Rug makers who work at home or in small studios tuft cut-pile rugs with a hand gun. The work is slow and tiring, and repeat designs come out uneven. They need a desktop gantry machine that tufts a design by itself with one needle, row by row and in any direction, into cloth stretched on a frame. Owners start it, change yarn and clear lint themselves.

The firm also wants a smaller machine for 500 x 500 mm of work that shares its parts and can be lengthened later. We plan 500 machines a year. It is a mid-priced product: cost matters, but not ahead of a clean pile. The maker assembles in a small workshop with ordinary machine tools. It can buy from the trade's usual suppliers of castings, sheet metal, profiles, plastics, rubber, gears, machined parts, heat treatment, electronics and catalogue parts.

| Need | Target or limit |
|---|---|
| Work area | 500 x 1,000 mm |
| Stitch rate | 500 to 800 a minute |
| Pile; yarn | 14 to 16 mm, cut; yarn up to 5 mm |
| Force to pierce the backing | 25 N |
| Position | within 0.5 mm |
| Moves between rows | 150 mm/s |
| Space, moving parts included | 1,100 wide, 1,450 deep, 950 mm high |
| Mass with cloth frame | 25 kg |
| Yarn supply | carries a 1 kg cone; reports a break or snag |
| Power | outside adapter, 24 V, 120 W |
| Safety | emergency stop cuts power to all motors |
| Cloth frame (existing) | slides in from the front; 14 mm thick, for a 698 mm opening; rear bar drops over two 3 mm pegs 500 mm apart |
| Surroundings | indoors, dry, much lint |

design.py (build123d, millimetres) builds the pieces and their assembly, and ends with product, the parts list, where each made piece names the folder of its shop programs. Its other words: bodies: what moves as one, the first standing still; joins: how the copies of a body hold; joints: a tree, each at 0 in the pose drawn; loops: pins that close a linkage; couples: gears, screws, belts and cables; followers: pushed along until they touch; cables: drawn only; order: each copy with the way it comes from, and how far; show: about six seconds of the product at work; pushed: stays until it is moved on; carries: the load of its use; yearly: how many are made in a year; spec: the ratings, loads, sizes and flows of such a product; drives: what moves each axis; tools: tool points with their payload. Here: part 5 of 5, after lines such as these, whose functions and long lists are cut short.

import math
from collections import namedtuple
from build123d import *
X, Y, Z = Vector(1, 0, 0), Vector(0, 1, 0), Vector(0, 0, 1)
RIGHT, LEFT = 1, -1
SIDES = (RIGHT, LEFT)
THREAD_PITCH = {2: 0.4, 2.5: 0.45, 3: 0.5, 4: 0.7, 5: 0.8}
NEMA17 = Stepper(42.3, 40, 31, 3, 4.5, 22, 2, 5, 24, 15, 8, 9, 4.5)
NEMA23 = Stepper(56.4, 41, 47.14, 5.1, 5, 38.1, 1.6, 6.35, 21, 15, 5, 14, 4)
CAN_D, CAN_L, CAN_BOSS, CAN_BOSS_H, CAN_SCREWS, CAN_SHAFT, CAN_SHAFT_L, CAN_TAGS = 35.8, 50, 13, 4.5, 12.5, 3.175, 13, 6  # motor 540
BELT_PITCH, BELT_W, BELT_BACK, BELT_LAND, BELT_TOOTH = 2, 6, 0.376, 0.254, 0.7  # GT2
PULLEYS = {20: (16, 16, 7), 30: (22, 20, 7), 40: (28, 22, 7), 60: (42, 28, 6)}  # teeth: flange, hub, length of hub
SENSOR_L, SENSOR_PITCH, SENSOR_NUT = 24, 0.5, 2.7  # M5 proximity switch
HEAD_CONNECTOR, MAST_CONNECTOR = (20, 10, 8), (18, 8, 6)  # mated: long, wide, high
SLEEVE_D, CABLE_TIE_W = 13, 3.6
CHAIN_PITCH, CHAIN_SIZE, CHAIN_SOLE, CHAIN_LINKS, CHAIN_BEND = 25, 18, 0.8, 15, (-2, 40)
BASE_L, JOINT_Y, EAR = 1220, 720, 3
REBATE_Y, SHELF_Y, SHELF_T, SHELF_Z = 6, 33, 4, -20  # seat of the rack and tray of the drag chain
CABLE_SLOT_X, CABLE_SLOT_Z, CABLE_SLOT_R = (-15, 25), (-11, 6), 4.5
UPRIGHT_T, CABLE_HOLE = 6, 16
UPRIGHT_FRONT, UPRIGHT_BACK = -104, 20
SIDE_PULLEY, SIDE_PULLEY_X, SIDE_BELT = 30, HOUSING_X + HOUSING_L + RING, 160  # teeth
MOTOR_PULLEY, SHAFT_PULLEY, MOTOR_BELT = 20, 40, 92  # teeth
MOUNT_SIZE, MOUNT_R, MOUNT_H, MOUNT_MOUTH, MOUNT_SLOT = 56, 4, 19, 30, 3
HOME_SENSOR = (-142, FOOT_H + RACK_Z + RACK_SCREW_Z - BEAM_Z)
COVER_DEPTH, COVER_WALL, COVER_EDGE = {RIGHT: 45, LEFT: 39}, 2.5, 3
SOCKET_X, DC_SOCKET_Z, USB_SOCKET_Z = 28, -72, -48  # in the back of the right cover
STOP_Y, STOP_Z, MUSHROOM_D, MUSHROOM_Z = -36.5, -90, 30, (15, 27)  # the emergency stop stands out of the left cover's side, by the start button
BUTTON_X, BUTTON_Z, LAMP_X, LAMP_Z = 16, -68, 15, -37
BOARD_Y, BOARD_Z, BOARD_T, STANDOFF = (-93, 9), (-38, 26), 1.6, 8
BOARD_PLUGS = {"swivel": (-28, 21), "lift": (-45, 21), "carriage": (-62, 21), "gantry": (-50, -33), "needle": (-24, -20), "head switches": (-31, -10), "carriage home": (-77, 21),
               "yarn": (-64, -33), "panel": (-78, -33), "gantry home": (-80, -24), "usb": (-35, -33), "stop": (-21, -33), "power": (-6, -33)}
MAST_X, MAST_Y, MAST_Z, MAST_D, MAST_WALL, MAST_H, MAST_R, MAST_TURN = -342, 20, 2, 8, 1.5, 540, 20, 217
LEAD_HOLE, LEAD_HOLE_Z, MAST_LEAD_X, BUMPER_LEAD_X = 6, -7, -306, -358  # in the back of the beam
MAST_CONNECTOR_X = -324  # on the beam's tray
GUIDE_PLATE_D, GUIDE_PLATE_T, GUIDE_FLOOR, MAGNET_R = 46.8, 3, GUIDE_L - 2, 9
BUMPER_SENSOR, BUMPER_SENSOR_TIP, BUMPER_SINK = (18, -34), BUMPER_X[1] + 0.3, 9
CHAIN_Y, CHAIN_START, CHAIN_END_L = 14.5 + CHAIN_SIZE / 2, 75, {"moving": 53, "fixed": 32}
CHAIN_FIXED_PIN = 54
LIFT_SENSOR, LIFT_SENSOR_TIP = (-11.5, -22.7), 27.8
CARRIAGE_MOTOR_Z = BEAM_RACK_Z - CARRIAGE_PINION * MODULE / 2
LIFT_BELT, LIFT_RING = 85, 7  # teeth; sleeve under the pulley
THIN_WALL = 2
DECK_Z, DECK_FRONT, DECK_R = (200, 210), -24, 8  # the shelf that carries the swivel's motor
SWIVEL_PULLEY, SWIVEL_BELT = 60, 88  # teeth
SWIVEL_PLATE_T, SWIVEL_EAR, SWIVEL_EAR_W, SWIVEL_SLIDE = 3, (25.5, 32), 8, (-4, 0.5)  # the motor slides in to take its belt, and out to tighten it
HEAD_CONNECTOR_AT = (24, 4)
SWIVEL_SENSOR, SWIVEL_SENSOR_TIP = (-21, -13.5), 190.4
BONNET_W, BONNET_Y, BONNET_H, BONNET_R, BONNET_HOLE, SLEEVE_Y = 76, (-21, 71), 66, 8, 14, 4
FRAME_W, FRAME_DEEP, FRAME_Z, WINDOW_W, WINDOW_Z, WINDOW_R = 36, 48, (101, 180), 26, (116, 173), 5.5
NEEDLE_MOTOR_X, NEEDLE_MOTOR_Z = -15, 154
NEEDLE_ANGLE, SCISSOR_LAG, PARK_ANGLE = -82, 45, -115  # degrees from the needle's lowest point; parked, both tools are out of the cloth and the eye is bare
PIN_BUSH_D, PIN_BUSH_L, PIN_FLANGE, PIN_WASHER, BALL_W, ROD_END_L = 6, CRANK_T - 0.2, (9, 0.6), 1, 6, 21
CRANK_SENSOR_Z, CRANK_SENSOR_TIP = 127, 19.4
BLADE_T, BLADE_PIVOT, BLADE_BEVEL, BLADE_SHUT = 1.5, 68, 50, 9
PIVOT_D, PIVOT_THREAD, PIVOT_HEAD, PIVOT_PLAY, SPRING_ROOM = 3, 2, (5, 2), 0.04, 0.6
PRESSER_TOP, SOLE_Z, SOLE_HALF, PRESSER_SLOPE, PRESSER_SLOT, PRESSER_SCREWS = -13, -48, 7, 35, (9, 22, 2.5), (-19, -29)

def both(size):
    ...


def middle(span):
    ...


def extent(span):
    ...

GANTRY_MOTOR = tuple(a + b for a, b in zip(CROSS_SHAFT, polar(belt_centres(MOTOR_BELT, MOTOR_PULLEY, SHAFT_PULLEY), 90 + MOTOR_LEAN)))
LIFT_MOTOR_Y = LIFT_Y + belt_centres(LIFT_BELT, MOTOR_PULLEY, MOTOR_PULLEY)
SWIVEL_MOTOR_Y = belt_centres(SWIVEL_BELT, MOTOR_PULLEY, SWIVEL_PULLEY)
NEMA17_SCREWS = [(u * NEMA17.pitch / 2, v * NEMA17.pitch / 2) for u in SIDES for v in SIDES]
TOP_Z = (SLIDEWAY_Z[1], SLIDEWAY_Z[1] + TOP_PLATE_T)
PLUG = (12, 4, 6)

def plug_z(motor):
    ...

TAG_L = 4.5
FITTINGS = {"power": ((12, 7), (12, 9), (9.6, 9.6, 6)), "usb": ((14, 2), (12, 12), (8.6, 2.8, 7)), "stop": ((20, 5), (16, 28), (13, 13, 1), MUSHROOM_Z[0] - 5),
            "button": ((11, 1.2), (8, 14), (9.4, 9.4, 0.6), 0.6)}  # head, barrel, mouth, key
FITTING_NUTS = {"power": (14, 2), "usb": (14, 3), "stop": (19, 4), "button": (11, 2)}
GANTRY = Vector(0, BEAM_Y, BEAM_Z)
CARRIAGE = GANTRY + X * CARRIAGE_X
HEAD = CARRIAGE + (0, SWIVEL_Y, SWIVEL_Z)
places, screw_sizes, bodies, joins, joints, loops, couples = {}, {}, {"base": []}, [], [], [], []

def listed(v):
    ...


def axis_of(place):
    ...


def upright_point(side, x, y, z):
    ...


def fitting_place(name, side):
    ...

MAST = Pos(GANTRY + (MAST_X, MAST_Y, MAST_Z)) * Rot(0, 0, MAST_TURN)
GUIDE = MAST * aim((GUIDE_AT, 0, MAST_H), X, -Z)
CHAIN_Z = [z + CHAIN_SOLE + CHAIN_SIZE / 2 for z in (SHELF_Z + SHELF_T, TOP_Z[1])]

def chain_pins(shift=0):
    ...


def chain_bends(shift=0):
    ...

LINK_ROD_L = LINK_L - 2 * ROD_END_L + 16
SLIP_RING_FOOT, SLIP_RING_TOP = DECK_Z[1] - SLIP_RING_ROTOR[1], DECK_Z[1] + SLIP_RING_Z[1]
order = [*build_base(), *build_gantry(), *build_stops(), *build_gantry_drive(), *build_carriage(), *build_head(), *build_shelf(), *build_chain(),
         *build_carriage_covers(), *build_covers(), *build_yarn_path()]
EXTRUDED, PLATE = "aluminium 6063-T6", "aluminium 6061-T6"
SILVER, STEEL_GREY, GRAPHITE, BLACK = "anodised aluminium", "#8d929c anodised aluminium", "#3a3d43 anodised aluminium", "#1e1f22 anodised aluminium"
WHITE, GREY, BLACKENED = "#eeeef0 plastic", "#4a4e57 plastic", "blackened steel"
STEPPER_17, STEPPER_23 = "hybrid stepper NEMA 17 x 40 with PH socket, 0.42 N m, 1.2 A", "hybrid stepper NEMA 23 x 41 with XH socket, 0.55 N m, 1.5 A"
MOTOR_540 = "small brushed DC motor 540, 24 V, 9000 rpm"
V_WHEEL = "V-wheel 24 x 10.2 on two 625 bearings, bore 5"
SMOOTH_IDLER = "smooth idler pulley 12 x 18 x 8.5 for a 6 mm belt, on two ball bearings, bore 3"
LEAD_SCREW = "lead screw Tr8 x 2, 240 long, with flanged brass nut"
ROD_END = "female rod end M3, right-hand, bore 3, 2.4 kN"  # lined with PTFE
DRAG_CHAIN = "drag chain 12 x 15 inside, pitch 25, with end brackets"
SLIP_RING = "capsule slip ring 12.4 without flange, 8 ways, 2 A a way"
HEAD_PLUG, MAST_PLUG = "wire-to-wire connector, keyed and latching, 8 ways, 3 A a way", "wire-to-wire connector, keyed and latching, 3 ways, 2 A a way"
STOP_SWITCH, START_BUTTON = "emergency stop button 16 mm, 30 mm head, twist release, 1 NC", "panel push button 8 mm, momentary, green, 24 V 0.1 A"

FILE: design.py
SCREW_STANDARDS = {"Cap": ("ISO4762 M", "black steel"), "Button": ("ISO7380 M", "stainless steel"), "Countersunk": ("ISO10642 M", "stainless steel"),
                   "Set": ("ISO4026 M", "black steel"), "Tapping": ("TAPPING ", "stainless steel")}


def made(folder, material, finish):
    return {"folder": folder, "material": material, "finish": finish}


def thread(male, d, pitch, start, end):
    return {"male": male, "d": d, "pitch": pitch, "from": list(start), "to": list(end)}


def bought(name, material, finish, grams, *threads):
    return {"bought": name, "material": material, "finish": finish, "grams": grams, **({"threads": list(threads)} if threads else {})}


def pulley_entry(teeth, bore, grams, flanged=True):
    _, hub, hub_l = PULLEYS[teeth]
    holes = [thread(False, 3, 0.5, way * (bore / 2) + Z * (hub_l / 2), way * (hub / 2) + Z * (hub_l / 2)) for way in (X, Y)]
    return bought(f"timing pulley GT2, {teeth} teeth, 6 mm belt, bore {bore}{'' if flanged else ', without flanges'}", "aluminium 6061", "aluminium", grams, *holes)


def belt_entry(teeth):
    return {**bought(f"timing belt round-tooth 2 mm, 6 wide, endless, {teeth * BELT_PITCH} long, {teeth} teeth", "rubber", "black rubber", round(0.015 * teeth, 1)), "flexible": True}


def fitting_entry(kind, name, finish, grams):
    d, length = FITTINGS[kind][1]
    return bought(name, "PA6", finish, grams, thread(True, d, 1, (0, 0, 0), (0, 0, -length)))


def fitting_nut_entry(kind, grams):
    d = FITTINGS[kind][1][0]
    return bought(f"panel nut M{d} x 1", "brass", "nickel", grams, thread(False, d, 1, (0, 0, 0), (0, 0, FITTING_NUTS[kind][1])))


SENSOR_THREAD = thread(True, 5, SENSOR_PITCH, (0, 0, 0), (0, 0, -SENSOR_L))
pieces = {
    "Right rail": made("right_rail", EXTRUDED, SILVER),
    "Right extension": made("right_extension", EXTRUDED, SILVER),
    "Left rail": made("left_rail", EXTRUDED, SILVER),
    "Left extension": made("left_extension", EXTRUDED, SILVER),
    "Front member": made("front_member", EXTRUDED, SILVER),
    "Rear member": made("rear_member", EXTRUDED, SILVER),
    "Middle tie": made("middle_tie", EXTRUDED, SILVER),
    "Splice bar": made("splice_bar", PLATE, "aluminium"),
    "Corner gusset": made("corner_gusset", "aluminium 5052-H32", SILVER),
    "Long rack": made("long_rack", "steel C45", BLACKENED),
    "Short rack": made("short_rack", "steel C45", BLACKENED),
    "Beam": made("beam", EXTRUDED, SILVER),
    "Right upright": made("right_upright", PLATE, STEEL_GREY),
    "Right cover": made("right_cover", "ABS", WHITE),
    "Left upright": made("left_upright", PLATE, STEEL_GREY),
    "Left cover": made("left_cover", "ABS", WHITE),
    "Cross shaft": made("cross_shaft", "stainless steel 303", "stainless steel"),
    "Gantry pinion": made("gantry_pinion", "steel C45", BLACKENED),
    "Pinion housing": made("pinion_housing", PLATE, "aluminium"),
    "Idler block": made("idler_block", PLATE, "aluminium"),
    "Motor mount": made("motor_mount", PLATE, "aluminium"),
    "Controller board": made("controller_board", "FR4", "green plastic"),
    "Yarn tray": made("yarn_tray", "ABS", WHITE),
    "Mast": made("mast", "stainless steel 304", "polished stainless steel"),
    "Mast clamp": made("mast_clamp", PLATE, BLACK),
    "Bumper": made("bumper", "acetal (POM)", "black plastic"),
    "Guide body": made("guide_body", "ABS", WHITE),
    "Guide plate": made("guide_plate", PLATE, "aluminium"),
    "Guide cap": made("guide_cap", "ABS", WHITE),
    "Pulse wheel": made("pulse_wheel", "acetal (POM)", "dark grey plastic"),
    "Lift housing": made("lift_housing", PLATE, GRAPHITE),
    "Lift block": made("lift_block", PLATE, GRAPHITE),
    "Knob": made("knob", PLATE, "aluminium"),
    "Rear plate": made("rear_plate", PLATE, GRAPHITE),
    "Carriage pinion": made("carriage_pinion", "steel C45", BLACKENED),
    "Top plate": made("top_plate", PLATE, GRAPHITE),
    "Top cap": made("top_cap", "ABS", GREY),
    "Rear cover": made("rear_cover", "ABS", GREY),
    "Back plate": made("back_plate", PLATE, GRAPHITE),
    "Lower plate": made("lower_plate", PLATE, GRAPHITE),
    "Shelf": made("shelf", PLATE, GRAPHITE),
    "Swivel motor plate": made("swivel_motor_plate", PLATE, "aluminium"),
    "Motor cover": made("motor_cover", "ABS", GREY),
    "Nose": made("nose", PLATE, "aluminium"),
    "Presser foot": made("presser_foot", "stainless steel 304", "polished stainless steel"),
    "Yarn bracket": made("yarn_bracket", "stainless steel 304", "stainless steel"),
    "Yarn tube": made("yarn_tube", "stainless steel 304", "stainless steel"),
    "Trip block": made("trip_block", PLATE, "aluminium"),
    "Slider": made("slider", PLATE, "aluminium"),
    "Needle": made("needle", "stainless steel 420", "stainless steel"),
    "Fixed blade": made("fixed_blade", "stainless steel 420", "stainless steel"),
    "Moving blade": made("moving_blade", "stainless steel 420", "stainless steel"),
    "Head frame": made("head_frame", PLATE, "aluminium"),
    "Crank shaft": made("crank_shaft", "stainless steel 303", "stainless steel"),
    "Crank gear": made("crank_gear", "acetal (POM)", "ivory plastic"),
    "Motor pinion": made("motor_pinion", "brass C360", "brass"),
    "Crank arm": made("crank_arm", "stainless steel 304", "stainless steel"),
    "Pin bush": made("pin_bush", "steel C45", BLACKENED),
    "Spindle": made("spindle", PLATE, "aluminium"),
    "Shell carrier": made("shell_carrier", PLATE, "aluminium"),
    "Head shell": made("head_shell", "ABS", WHITE),
    "Head lid": made("head_lid", "ABS", WHITE),
    "Round cap": made("round_cap", "TPE", WHITE),
    "Foot": bought("rubber foot 18 x 10 with steel washer, screw hole M4", "rubber", "black rubber", 3),
    "NEMA 17 caps": bought(STEPPER_17, "die-cast aluminium", "aluminium", 53, *(thread(False, 3, 0.5, (u, v, 0), (u, v, -NEMA17.deep)) for u, v in NEMA17_SCREWS)),
    "NEMA 17 stator": bought(STEPPER_17, "laminated steel", "black paint", 223),
    "NEMA 17 shaft": bought(STEPPER_17, "stainless steel 303", "ground steel", 4),
    "NEMA 17 plug": bought(STEPPER_17, "nylon", "white plastic", 0.4),
    "NEMA 23 caps": bought(STEPPER_23, "die-cast aluminium", "aluminium", 106),
    "NEMA 23 stator": bought(STEPPER_23, "laminated steel", "black paint", 338),
    "NEMA 23 shaft": bought(STEPPER_23, "stainless steel 303", "ground steel", 6),
    "NEMA 23 plug": bought(STEPPER_23, "nylon", "white plastic", 0.4),
    "Needle motor": bought(MOTOR_540, "steel", "zinc steel", 158, *(thread(False, 3, 0.5, (way * CAN_SCREWS, 0, 0), (way * CAN_SCREWS, 0, -4)) for way in SIDES)),
    "Needle motor shaft": bought(MOTOR_540, "steel", "steel", 1),
    "Pulley 20 bore 5": pulley_entry(20, 5, 6),
    "Pulley 20 bore 6.35": pulley_entry(20, 6.35, 5),
    "Pulley 20 bore 8": pulley_entry(20, 8, 4, flanged=False),
    "Pulley 30 bore 10": pulley_entry(30, 10, 8),
    "Pulley 30 bore 10 plain": pulley_entry(30, 10, 8, flanged=False),
    "Pulley 40 bore 10": pulley_entry(40, 10, 13, flanged=False),
    "Pulley 60 bore 15": pulley_entry(60, 15, 28),
    "Belt 184": belt_entry(MOTOR_BELT),
    "Belt 320": belt_entry(SIDE_BELT),
    "Belt 170": belt_entry(LIFT_BELT),
    "Belt 176": belt_entry(SWIVEL_BELT),
    "Bearing 6800 outer ring": {"bought": "BEARING 6800"},
    "Bearing 6800 inner ring": {"bought": "BEARING 6800"},
    "Bearing 6802 outer ring": {"bought": "BEARING 6802"},
    "Bearing 6802 inner ring": {"bought": "BEARING 6802"},
    "Bearing 688 outer ring": bought("flanged ball bearing F688ZZ, 8 x 16 x 5", "bearing steel", "ground steel", 2.8),
    "Bearing 688 inner ring": bought("flanged ball bearing F688ZZ, 8 x 16 x 5", "bearing steel", "ground steel", 1.2),
    "Bearing 6810 outer ring": bought("thin-section ball bearing 6810ZZ, 50 x 65 x 7", "bearing steel", "ground steel", 31),
    "Bearing 6810 inner ring": bought("thin-section ball bearing 6810ZZ, 50 x 65 x 7", "bearing steel", "ground steel", 21),
    "V-wheel tyre": bought(V_WHEEL, "acetal", "black plastic", 9),
    "V-wheel core": bought(V_WHEEL, "bearing steel", "ground steel", 4),
    "Idler": bought(SMOOTH_IDLER, "aluminium 6061", "aluminium", 3),
    "Idler core": bought(SMOOTH_IDLER, "bearing steel", "ground steel", 1.2),
    "Eccentric spacer": bought("eccentric spacer M5 x 6, 10 across flats", "stainless steel 303", "stainless steel", 3),
    "Ball bush": bought("linear ball bush 8 x 15 x 24, standard, 274 N", "bearing steel", "ground steel", 16),
    "Head bush": bought("linear ball bush 6 x 12 x 35, long, 323 N", "bearing steel", "ground steel", 16),
    "Lift rod": bought("linear shaft 8 h6 x 197, hardened, ground and chromed", "hardened shaft steel", "chrome", 78),
    "Head rod": bought("linear shaft 6 h6 x 110, hardened, ground and chromed", "hardened shaft steel", "chrome", 24),
    "Lead screw": bought(LEAD_SCREW, "stainless steel 304", "rolled steel", 78),
    "Lead nut": bought(LEAD_SCREW, "brass", "brass", 9),
    "Rod end": bought(ROD_END, "zinc steel", "zinc steel", 4.5, thread(False, 3, 0.5, (0, 0, -ROD_END_L), (0, 0, 10 - ROD_END_L))),
    "Rod end ball": bought(ROD_END, "bearing steel", "chrome", 1.5),
    "Link rod": {"bought": f"ROD M3x{LINK_ROD_L}"},
    "Chain link": bought(DRAG_CHAIN, "PA6-GF30", "black plastic", 3.5),
    "Chain moving end": bought(DRAG_CHAIN, "PA6-GF30", "black plastic", 7),
    "Chain fixed end": bought(DRAG_CHAIN, "PA6-GF30", "black plastic", 3),
    "Slip ring stator": bought(SLIP_RING, "PBT", "black plastic", 6),
    "Slip ring rotor": bought(SLIP_RING, "PBT", "black plastic", 0.5),
    "Slip ring coupling": bought("silicone sleeve 4.5 x 8.5 x 6", "silicone", "white rubber", 0.3),
    "Slip ring grommet": bought("rubber grommet bush 16 x 12 x 4", "rubber", "black rubber", 0.5),
    "Head socket": bought(HEAD_PLUG, "nylon", "white plastic", 0.8),
    "Head plug": bought(HEAD_PLUG, "nylon", "white plastic", 1),
    "Mast socket": bought(MAST_PLUG, "nylon", "black plastic", 0.4),
    "Mast plug": bought(MAST_PLUG, "nylon", "black plastic", 0.5),
    "Cable tie": bought("cable tie 3.6 x 100", "nylon", "black plastic", 0.3),
    "Proximity switch": bought("inductive proximity switch M5 x 24, NPN, 10 to 30 V, 1.5 mm", "stainless steel 303", "stainless steel", 3, SENSOR_THREAD),
    "Hall switch": bought("Hall switch M5 x 24, NPN, 5 to 30 V", "brass", "nickel", 3, SENSOR_THREAD),
    "Sensor nut": {"bought": "ISO4035 M5x0.5"},
    "Power socket": bought("round supply socket GX12, 2 pins, for a screw-locked plug, M12 x 1, 24 V 5 A", "zinc alloy", "nickel", 6,
                           thread(True, FITTINGS["power"][0][0], 1, (0, 0, FITTINGS["power"][0][1]), (0, 0, -COVER_WALL))),
    "USB socket": fitting_entry("usb", "USB-C panel socket, M12, 5 V", "black plastic", 3),
    "Stop switch": fitting_entry("stop", STOP_SWITCH, "red plastic", 20),
    "Start button": fitting_entry("button", START_BUTTON, "#4fa24c plastic", 2),
    "Power socket nut": fitting_nut_entry("power", 1),
    "USB socket nut": fitting_nut_entry("usb", 1.5),
    "Stop switch nut": fitting_nut_entry("stop", 3.7),
    "Start button nut": fitting_nut_entry("button", 1),
    "Status lamp": {"bought": "LED 3", "finish": "#4fa24c plastic"},
    "Yarn eyelet": bought("ceramic yarn eyelet, flanged, 5 x 7 x 4", "alumina ceramic", "ivory ceramic", 0.4),
    "Cable bush": bought("rubber grommet bush 16 x 14 x 6", "rubber", "black rubber", 0.5),
    "Lead bush": bought("rubber grommet bush 6 x 4 x 4", "rubber", "black rubber", 0.1),
    "Slot grommet": bought("oval rubber grommet for a slot 40 x 17 in a wall of 2", "rubber", "black rubber", 0.5),
    "Magnet": {"bought": "MAGNET 4x2"},
    "Standoff": bought("brass board pillar M3 x 8 with a stud of 6", "brass", "brass", 1.8, thread(True, 3, 0.5, (0, 0, -0.75), (0, 0, -6)), thread(False, 3, 0.5, (0, 0, STANDOFF), (0, 0, 2))),
    "Spacer 5x8x6": bought("steel spacer 5.1 x 8 x 6", "stainless steel 303", "stainless steel", 1.4),
    "Spacer 5x10x6": bought("steel spacer 5.1 x 10 x 6", "stainless steel 303", "stainless steel", 2.7),
    "Spacer 5x8x10": bought("steel spacer 5.1 x 8 x 10", "stainless steel 303", "stainless steel", 2.3),
    "Spacer 5x8x2": bought("steel spacer 5.1 x 8 x 2", "stainless steel 303", "stainless steel", 0.5),
    "Spacer 5x8x4": bought("steel spacer 5.1 x 8 x 4", "stainless steel 303", "stainless steel", 0.9),
    "Pillar": bought("aluminium spacer 5.2 x 10 x 27", "aluminium 6061", "aluminium", 4),
    "Spacer 3x6x8": bought("aluminium spacer 3.1 x 6 x 8", "aluminium 6061", "aluminium", 0.4),
    "Spacer 3x8x7": bought("steel spacer 3.1 x 8 x 7", "stainless steel 303", "stainless steel", 2.3),
    "Spacer 3x6x6": bought("brass spacer 3.1 x 6 x 6", "brass", "brass", 1),
    "Ring 10x1": bought("bearing spacer ring 10 x 12.8 x 1", "steel", "steel", 0.4),
    "Ring 10x17": bought("bearing spacer sleeve 10 x 12.8 x 17", "steel", "steel", 6.6),
    "Ring 8x1": bought("bearing spacer ring 8 x 10.5 x 1", "steel", "steel", 0.3),
    "Ring 8x7": bought("bearing spacer sleeve 8 x 10.5 x 7", "steel", "steel", 2),
    "Ring 15x1": bought("bearing spacer ring 15 x 17.8 x 1", "steel", "steel", 0.6),
    "Lock nut M5": {"bought": "ISO7040 M5"},
    "Thin nut M3": {"bought": "ISO4035 M3"},
    "Pin washer": bought("thick washer DIN 7349, 3.2 x 9 x 1", "steel", "zinc steel", 0.4),
    "Washer M3": {"bought": "ISO7089 M3"},
    "Dowel 4x16": {"bought": "ISO2338 4x16"},
    "Dowel 3x12": {"bought": "ISO2338 3x12"},
    "Trip pin": bought("hardened dowel pin 3 m6 x 24, steel, ISO 8734", "bearing steel", "ground steel", 1.3),
    "Wave washer": {"bought": "DIN137 M3"},
    "Pivot screw": bought("shoulder screw 3 x 3, M2, 12.9", "hardened alloy steel", "black steel", 0.5, thread(True, PIVOT_THREAD, THREAD_PITCH[PIVOT_THREAD], (0, 0, 0), (0, 0, -BLADE_T))),
    **{piece: {"bought": f"{SCREW_STANDARDS[kind][0]}{m}x{length}", "finish": SCREW_STANDARDS[kind][1]} for piece, (kind, m, length) in screw_sizes.items()},
}


def run(d, *corners):
    """Points and headings of a cable through corners (body, point), each rounded to three diameters."""
    spots = [spot for _, spot in corners]
    ways = [(b - a).normalized() for a, b in zip(spots, spots[1:])]
    points = [(*corners[0], ways[0])]
    for (body, spot), before, after in zip(corners[1:], ways, ways[1:]):
        reach = 3.1 * d * math.tan(math.radians(before.get_angle(after) / 2))
        points += [(body, spot - before * reach, before), (body, spot + after * reach, after)]
    points.append((*corners[-1], ways[-1]))
    return [point for point, last in zip(points, [None, *points]) if not last or (point[1] - last[1]).length > 0.5]


def on(body, origin, *spots):
    return [(body, origin + spot) for spot in spots]


def cable(d, *stretches, finish="black rubber"):
    return {"d": d, "finish": finish, "through": [[body, listed(spot), listed(way)] for stretch in stretches for body, spot, way in stretch]}


MOTOR_LEAD, PANEL_LEAD, SWITCH_LEAD, SINGLE_LEAD = 3.5, 3, 2, 1.5
RIGHT_SIDE, LEFT_SIDE = upright_point(RIGHT, 0, 0, 0), upright_point(LEFT, 0, 0, 0)
PLUG_TOP, ARCH = UPRIGHT_T + STANDOFF + BOARD_T + 9, (36, 40, 44)  # heights over the right upright


def from_plug(name, arch, *spots):
    return on("gantry", RIGHT_SIDE, (PLUG_TOP, *BOARD_PLUGS[name]), (arch, *BOARD_PLUGS[name]), *spots)


def to_carriage(d, plug, arch, column, layer):
    """From the board through the beam and the drag chain; column and layer are the cable's place in the bundle."""
    y, z, pins = 2 * column, 4 * layer, chain_pins()
    turn, chain_z = middle(CABLE_SLOT_X) - 10 + 2 * column, CHAIN_Z[0] + z + 0.8
    feed = run(d, *from_plug(plug, arch, (arch, y, z)), *on("gantry", GANTRY, (120, y, z), (60, y, z - 2.5), (turn, y, z - 2.5), (turn, CHAIN_Y - y, chain_z), (CHAIN_FIXED_PIN - 10, CHAIN_Y - y, chain_z)))
    links = []
    for k in reversed(range(CHAIN_LINKS)):
        way = (pins[k] - pins[k + 1]).normalized()
        links.append((f"chain {k + 1}", (pins[k] + pins[k + 1]) / 2 - Y * y + way.cross(Y) * (z + 0.8), way))
    return feed + links


def off_chain(d, column, layer, *spots):
    y, z = CHAIN_Y - 2 * column, CHAIN_Z[1] - 4 * layer - 0.8
    return run(d, *on("carriage", CARRIAGE, (CHAIN_START - 15, y, z), (CHAIN_START - CHAIN_END_L["moving"] + 4, y, z), *spots))


def to_left(d, plug, arch, y, z, *corners):
    """From the board along the whole beam."""
    return run(d, *from_plug(plug, arch, (arch, y, z)), *corners)


def in_cover(d, plug, arch, *spots, finish="black rubber"):
    return cable(d, run(d, *from_plug(plug, arch, *spots)), finish=finish)


def in_head(body, d, *spots, finish="black rubber"):
    return cable(d, run(d, *on(body, HEAD, *spots)), finish=finish)


def tag(name, side, way=0):
    """The tip of a solder tag, from its upright's inner face."""
    barrel = FITTINGS[name][1]
    return (fitting_place(name, side) * Pos(way * barrel[0] / 4, 0, -barrel[1] - TAG_L)).position - upright_point(side, 0, 0, 0)


SLEEVE_END, HEAD_LEADS_Z, MAST_LEADS_Z = DECK_Z[1] + BONNET_H - THIN_WALL - 6, DECK_Z[1] + HEAD_CONNECTOR[2] / 2 + 1, SHELF_Z + SHELF_T + MAST_CONNECTOR[2] / 2
HEAD_PLUG_END, HEAD_SOCKET_END = ((HEAD_CONNECTOR_AT[0], HEAD_CONNECTOR_AT[1] + y, HEAD_LEADS_Z) for y in both(HEAD_CONNECTOR[0]))
MAST_PLUG_END, MAST_SOCKET_END = ((MAST_CONNECTOR_X + x, MAST_Y, MAST_LEADS_Z) for x in both(MAST_CONNECTOR[0]))
SLEEVE = [("carriage", CARRIAGE + (26, 24, 84), Z), ("carriage", CARRIAGE + (26, 19, 107), (0, -0.3, 1)), ("carriage", CARRIAGE + (24, 8, 127), (-0.15, -1, 0.9)),
          ("lift", HEAD + (12, 65, 288), (-0.22, -1, 0.33)), ("lift", HEAD + (5, 34, 295), (-0.2, -1, 0.05)), ("lift", HEAD + (1, 13, 290), (-0.15, -1, -0.75)),
          ("lift", HEAD + (0, SLEEVE_Y, SLEEVE_END + 5), -Z), ("lift", HEAD + (0, SLEEVE_Y, SLEEVE_END), -Z)]
PLUG_OUT, MOTOR_TAGS = NEMA17.side / 2 + PLUG[1], NEEDLE_MOTOR_X + CAN_L + CAN_TAGS - 2
GANTRY_PLUG = (UPRIGHT_T + MOUNT_H - plug_z(NEMA23), GANTRY_MOTOR[0], GANTRY_MOTOR[1] + NEMA23.side / 2 + PLUG[1])
OVER_MOTOR, OVER_BOSS = (WINDOW_Z[1] + FRAME_Z[1]) / 2 - 1.5, NEEDLE_MOTOR_Z + CAN_BOSS / 2 + 2

# Supply: 24 V 5 A from the adapter's screw-locked plug to the socket in the right cover, and through a 5 A fuse and a diode against wrong polarity on the board.
#   24 V control rail: a 3.3 V 0.5 A converter for the ESP32-S3 and the drivers' logic; through a 0.2 A resettable fuse, the six position and yarn switches (10 mA each).
#   24 V drive rail, through the emergency stop's contact (5 A) in the left cover: four DRV8825 stepper drivers (1.5 A peak a phase) and a DRV8871 bridge (limited to 3.2 A).
# Gantry motor: driver A1, plug "gantry". Carriage, lift and swivel motors: drivers A2 to A4, a cable each through the beam and the drag chain.
# Needle motor: the bridge, plug "needle", through the chain, the sleeve, the head's connector and four ways of the slip ring, two a lead; the bridge brakes it at its parking angle.
# Lift, swivel and crank switches: plug "head switches", the crank's through three more ways of connector and slip ring.
# In a row of stitches gantry and carriage feed steadily, with the needle's back leading, and the cloth gives; the crank's switch counts the stitches and paces the feed.
# The lift and the moves between rows wait until the crank is parked on that switch.
# The gantry's and the carriage's home switches, the yarn's Hall switch, the start button with its lamp, and the USB socket have a plug each. No axis needs a brake: the lead screw locks itself.
# The panel's cable has three cores: start and ground end on the button's two tags; the third goes on as the lamp's red lead, and the lamp's black lead returns to the ground tag.
cables = [
    cable(MOTOR_LEAD, to_carriage(MOTOR_LEAD, "carriage", ARCH[2], -1, 1),
          off_chain(MOTOR_LEAD, -1, 1, (26, 48, 64), (32, 56, 30), (32, 56, -4), (0, 56, -4), (0, 56, CARRIAGE_MOTOR_Z + PLUG_OUT))),
    cable(MOTOR_LEAD, to_carriage(MOTOR_LEAD, "lift", ARCH[1], 1, 1), off_chain(MOTOR_LEAD, 1, 1, (22, 44, 66), (27, 43, 40), (PLUG_OUT + 1, LIFT_MOTOR_Y, TOP_Z[0] + plug_z(NEMA17) + 2))),
    cable(MOTOR_LEAD, to_carriage(MOTOR_LEAD, "swivel", ARCH[0], 1, 0), off_chain(MOTOR_LEAD, 1, 0, (26, CHAIN_Y - 2, 84))),
    cable(MOTOR_LEAD, to_carriage(MOTOR_LEAD, "needle", ARCH[1], -1, 0), off_chain(MOTOR_LEAD, -1, 0, (26, CHAIN_Y + 2, 84))),
    cable(MOTOR_LEAD, to_carriage(MOTOR_LEAD, "head switches", ARCH[0], -1, -1), off_chain(MOTOR_LEAD, -1, -1, (28, CHAIN_Y + 2, 84))),
    cable(SWITCH_LEAD, to_carriage(SWITCH_LEAD, "head switches", ARCH[0], 1, -1), off_chain(SWITCH_LEAD, 1, -1, (20, 0, 82), (*LIFT_SENSOR, 82), (*LIFT_SENSOR, LIFT_SENSOR_TIP + SENSOR_L))),
    cable(SLEEVE_D, SLEEVE, finish=GREY),
    in_head("lift", MOTOR_LEAD, (3, SLEEVE_Y, SLEEVE_END), (3, SLEEVE_Y, 253), (23.5, 14, 249), (PLUG_OUT + 1, SWIVEL_MOTOR_Y - 2, DECK_Z[1] + SWIVEL_PLATE_T - plug_z(NEMA17))),
    *(in_head("lift", d, (0, SLEEVE_Y + y, SLEEVE_END), (0, SLEEVE_Y + y, 250), (HEAD_SOCKET_END[0], 25, 234), (HEAD_SOCKET_END[0], 25, HEAD_LEADS_Z), HEAD_SOCKET_END)
      for d, y in ((MOTOR_LEAD, -2), (SWITCH_LEAD, 2))),
    in_head("lift", SWITCH_LEAD, (0, 0, SLIP_RING_TOP), (0, 0, 238), (HEAD_PLUG_END[0], -14, 238), (HEAD_PLUG_END[0], -14, HEAD_LEADS_Z), HEAD_PLUG_END),
    in_head("lift", SWITCH_LEAD, (-4, SLEEVE_Y, SLEEVE_END), (-4, SLEEVE_Y, 258), (*SWIVEL_SENSOR, 232), (*SWIVEL_SENSOR, SWIVEL_SENSOR_TIP + SENSOR_L)),
    in_head("swivel", SINGLE_LEAD, (1.5, 0, SLIP_RING_FOOT), (1.5, 0, OVER_MOTOR), (1.5, 30, OVER_MOTOR), (12, 30, 158), (26, 19, NEEDLE_MOTOR_Z), (MOTOR_TAGS, 19, NEEDLE_MOTOR_Z),
            (MOTOR_TAGS, 12, NEEDLE_MOTOR_Z), finish="red rubber"),
    in_head("swivel", SINGLE_LEAD, (0, 0, SLIP_RING_FOOT), (0, 0, OVER_MOTOR), (0, 32, OVER_MOTOR), (15, 30, OVER_BOSS), (25, 17, OVER_BOSS), (MOTOR_TAGS, 17, OVER_BOSS),
            (MOTOR_TAGS, -6, OVER_BOSS), (MOTOR_TAGS, -12, NEEDLE_MOTOR_Z + 1)),
    in_head("swivel", SINGLE_LEAD, (-1.5, 0, SLIP_RING_FOOT), (-1.5, 0, OVER_MOTOR), (-1.5, 30, OVER_MOTOR), (-10.5, 30, CRANK_SENSOR_Z), (-10.5, 0, CRANK_SENSOR_Z),
            (CRANK_SENSOR_TIP - SENSOR_L, 0, CRANK_SENSOR_Z)),
    in_cover(MOTOR_LEAD, "gantry", ARCH[0], (ARCH[0], -50, -8), (GANTRY_PLUG[0], -37, -18), GANTRY_PLUG),
    in_cover(SWITCH_LEAD, "gantry home", ARCH[0], (33, -88, -45), (33, -88, -170), (33, *HOME_SENSOR), (SENSOR_L - 2, *HOME_SENSOR)),
    in_cover(SWITCH_LEAD, "usb", ARCH[0], (SOCKET_X + UPRIGHT_T, -6, -38), (SOCKET_X + UPRIGHT_T, -6, USB_SOCKET_Z), tag("usb", RIGHT)),
    *(in_cover(SWITCH_LEAD, "power", 32 + 2 * way, (30 + 2 * way, -5, -50), (30 + 2 * way, -5, DC_SOCKET_Z + 3 * way), tag("power", RIGHT, way), finish=finish)
      for way, finish in ((1, "red rubber"), (-1, "black rubber"))),
    *(cable(SWITCH_LEAD, to_left(SWITCH_LEAD, "stop", ARCH[2], 5.2, way, *on("gantry", GANTRY, (150, 5.2, way), (120, 5.5, 6 + way), (-60, 5.5, 6 + way), (-90, 5.2, way)),
                                 *on("gantry", LEFT_SIDE, (-22, 5.2, way), (-13, STOP_Y + 16, STOP_Z + 30), (-13, STOP_Y + 16, STOP_Z + 4 * way), tag("stop", LEFT, way))), finish="red rubber") for way in SIDES),
    cable(PANEL_LEAD, to_left(PANEL_LEAD, "panel", ARCH[2], -5.2, 2.7, *on("gantry", LEFT_SIDE, (-22, -5.2, 2.7), (-22, -60, BUTTON_Z), tag("button", LEFT)))),
    *(cable(SINGLE_LEAD, run(SINGLE_LEAD, *on("gantry", LEFT_SIDE, tag("button", LEFT, start), (-22, -76 - 2 * way, BUTTON_Z + 2 * start), (-21, -76 - 2 * way, LAMP_Z - way), (-21, UPRIGHT_FRONT + 8, LAMP_Z - way))),
            finish=finish) for way, start, finish in ((1, 0, "red rubber"), (-1, -1, "black rubber"))),
    cable(SWITCH_LEAD, to_left(SWITCH_LEAD, "carriage home", ARCH[2], -5.4, 0, *on(
        "gantry", GANTRY, (-300, -5.4, 0), (BUMPER_LEAD_X, -3, LEAD_HOLE_Z), (BUMPER_LEAD_X, BUMPER_SENSOR[0], LEAD_HOLE_Z), (BUMPER_LEAD_X, *BUMPER_SENSOR), (BUMPER_SENSOR_TIP - SENSOR_L, *BUMPER_SENSOR)))),
    cable(SWITCH_LEAD, to_left(SWITCH_LEAD, "yarn", ARCH[1], -5.2, -2.3, *on(
        "gantry", GANTRY, (-250, -5.2, -2.3), (MAST_LEAD_X, 0, LEAD_HOLE_Z), (MAST_LEAD_X, MAST_Y, LEAD_HOLE_Z - 1.5), MAST_SOCKET_END))),
    cable(SWITCH_LEAD, run(SWITCH_LEAD, *on("gantry", GANTRY, MAST_PLUG_END, (MAST_X, MAST_Y, MAST_LEADS_Z), (MAST_X, MAST_Y, MAST_Z + MAST_H - MAST_R))),
          [("gantry", (MAST * Pos(MAST_R, 0, MAST_H - MAST_R) * Rot(0, -45, 0) * Pos(0, 0, MAST_R)).position, axis_of(MAST * Rot(0, 45, 0)))],
          run(SWITCH_LEAD, ("gantry", (MAST * Pos(MAST_R, 0, MAST_H)).position),
              *(("gantry", (GUIDE * Pos(spot)).position) for spot in ((0, 0, 30), (2, 14, 30), (2, 14, 8), (MAGNET_R + 0.5, 2, 8), (MAGNET_R, 0, GUIDE_FLOOR - SENSOR_L))))),
]


def traverse(seconds, **moves):
    parts, drawn, steps = round(abs(extent(moves["carriage"])) / (CHAIN_PITCH / 2)), chain_bends(), []
    for k in range(1, parts + 1):
        move = {name: span[0] + extent(span) * k / parts for name, span in moves.items()}
        move.update({f"chain {n + 1}": round(bent - drawn[n], 3) for n, bent in enumerate(chain_bends(move["carriage"]))})
        steps.append({"move": move, "seconds": seconds / parts, "steady": True})
    return steps


PARKED = PARK_ANGLE - NEEDLE_ANGLE
product = {
    "name": "Desktop rug tufting gantry, 500 x 1000",
    "yearly": 500,
    "pieces": pieces,
    "bodies": bodies,
    "joins": joins,
    "joints": joints,
    "loops": loops,
    "couples": couples,
    "followers": [{"joint": "blade", "between": ["Moving blade-1", "Trip pin-1"], "pushed": True}],
    "drives": [
        {"joint": "gantry", "by": ["NEMA 23 stator-1", "NEMA 23 shaft-1"], "rated": 35, "peak": 70, "speed": 150},
        {"joint": "carriage", "by": ["NEMA 17 stator-1", "NEMA 17 shaft-1"], "rated": 16, "peak": 26, "speed": 150},
        {"joint": "lift", "by": ["NEMA 17 stator-2", "NEMA 17 shaft-2"], "rated": 100, "peak": 200, "speed": 15},
        {"joint": "swivel", "by": ["NEMA 17 stator-3", "NEMA 17 shaft-3"], "rated": 0.6, "peak": 1, "speed": 720},
        {"joint": "crank", "by": ["Needle motor-1", "Needle motor shaft-1"], "rated": 0.215, "peak": 0.57, "speed": 4800},
    ],
    "tools": [{"on": "Presser foot-1", "at": listed(HEAD + Z * SOLE_Z), "payload_kg": 0}],  # it carries nothing but the yarn
    "carries": [{"on": ["Yarn tray-1"], "newtons": 10}],  # a cone of yarn
    "cables": cables,
    "order": order,
    "show": [
        {"move": {"crank": PARKED}, "seconds": 0.2},
        *traverse(1.2, carriage=(0, -100), gantry=(0, -180), swivel=(0, -90), lift=(0, -5)),
        {"move": {"lift": -20}, "seconds": 1},
        *traverse(1.6, carriage=(-100, 100), crank=(PARKED, PARKED + 2160), **{"pulse wheel": (0, 540)}),
        {"move": {"swivel": 0}, "seconds": 0.3},
        {"move": {"gantry": 380, "crank": PARKED + 5040, "pulse wheel": 1260}, "seconds": 3.8, "steady": True},
        {"move": {"lift": 10, "swivel": -180}, "seconds": 2},
    ],
    "spec": {"size": [None, BASE_L, None], "grams": 20000, "volts": 24, "watts": 120,
             "loads": [{"on": "Needle-1", "newtons": 25, "way": listed(Z)}]},  # through the backing cloth
}
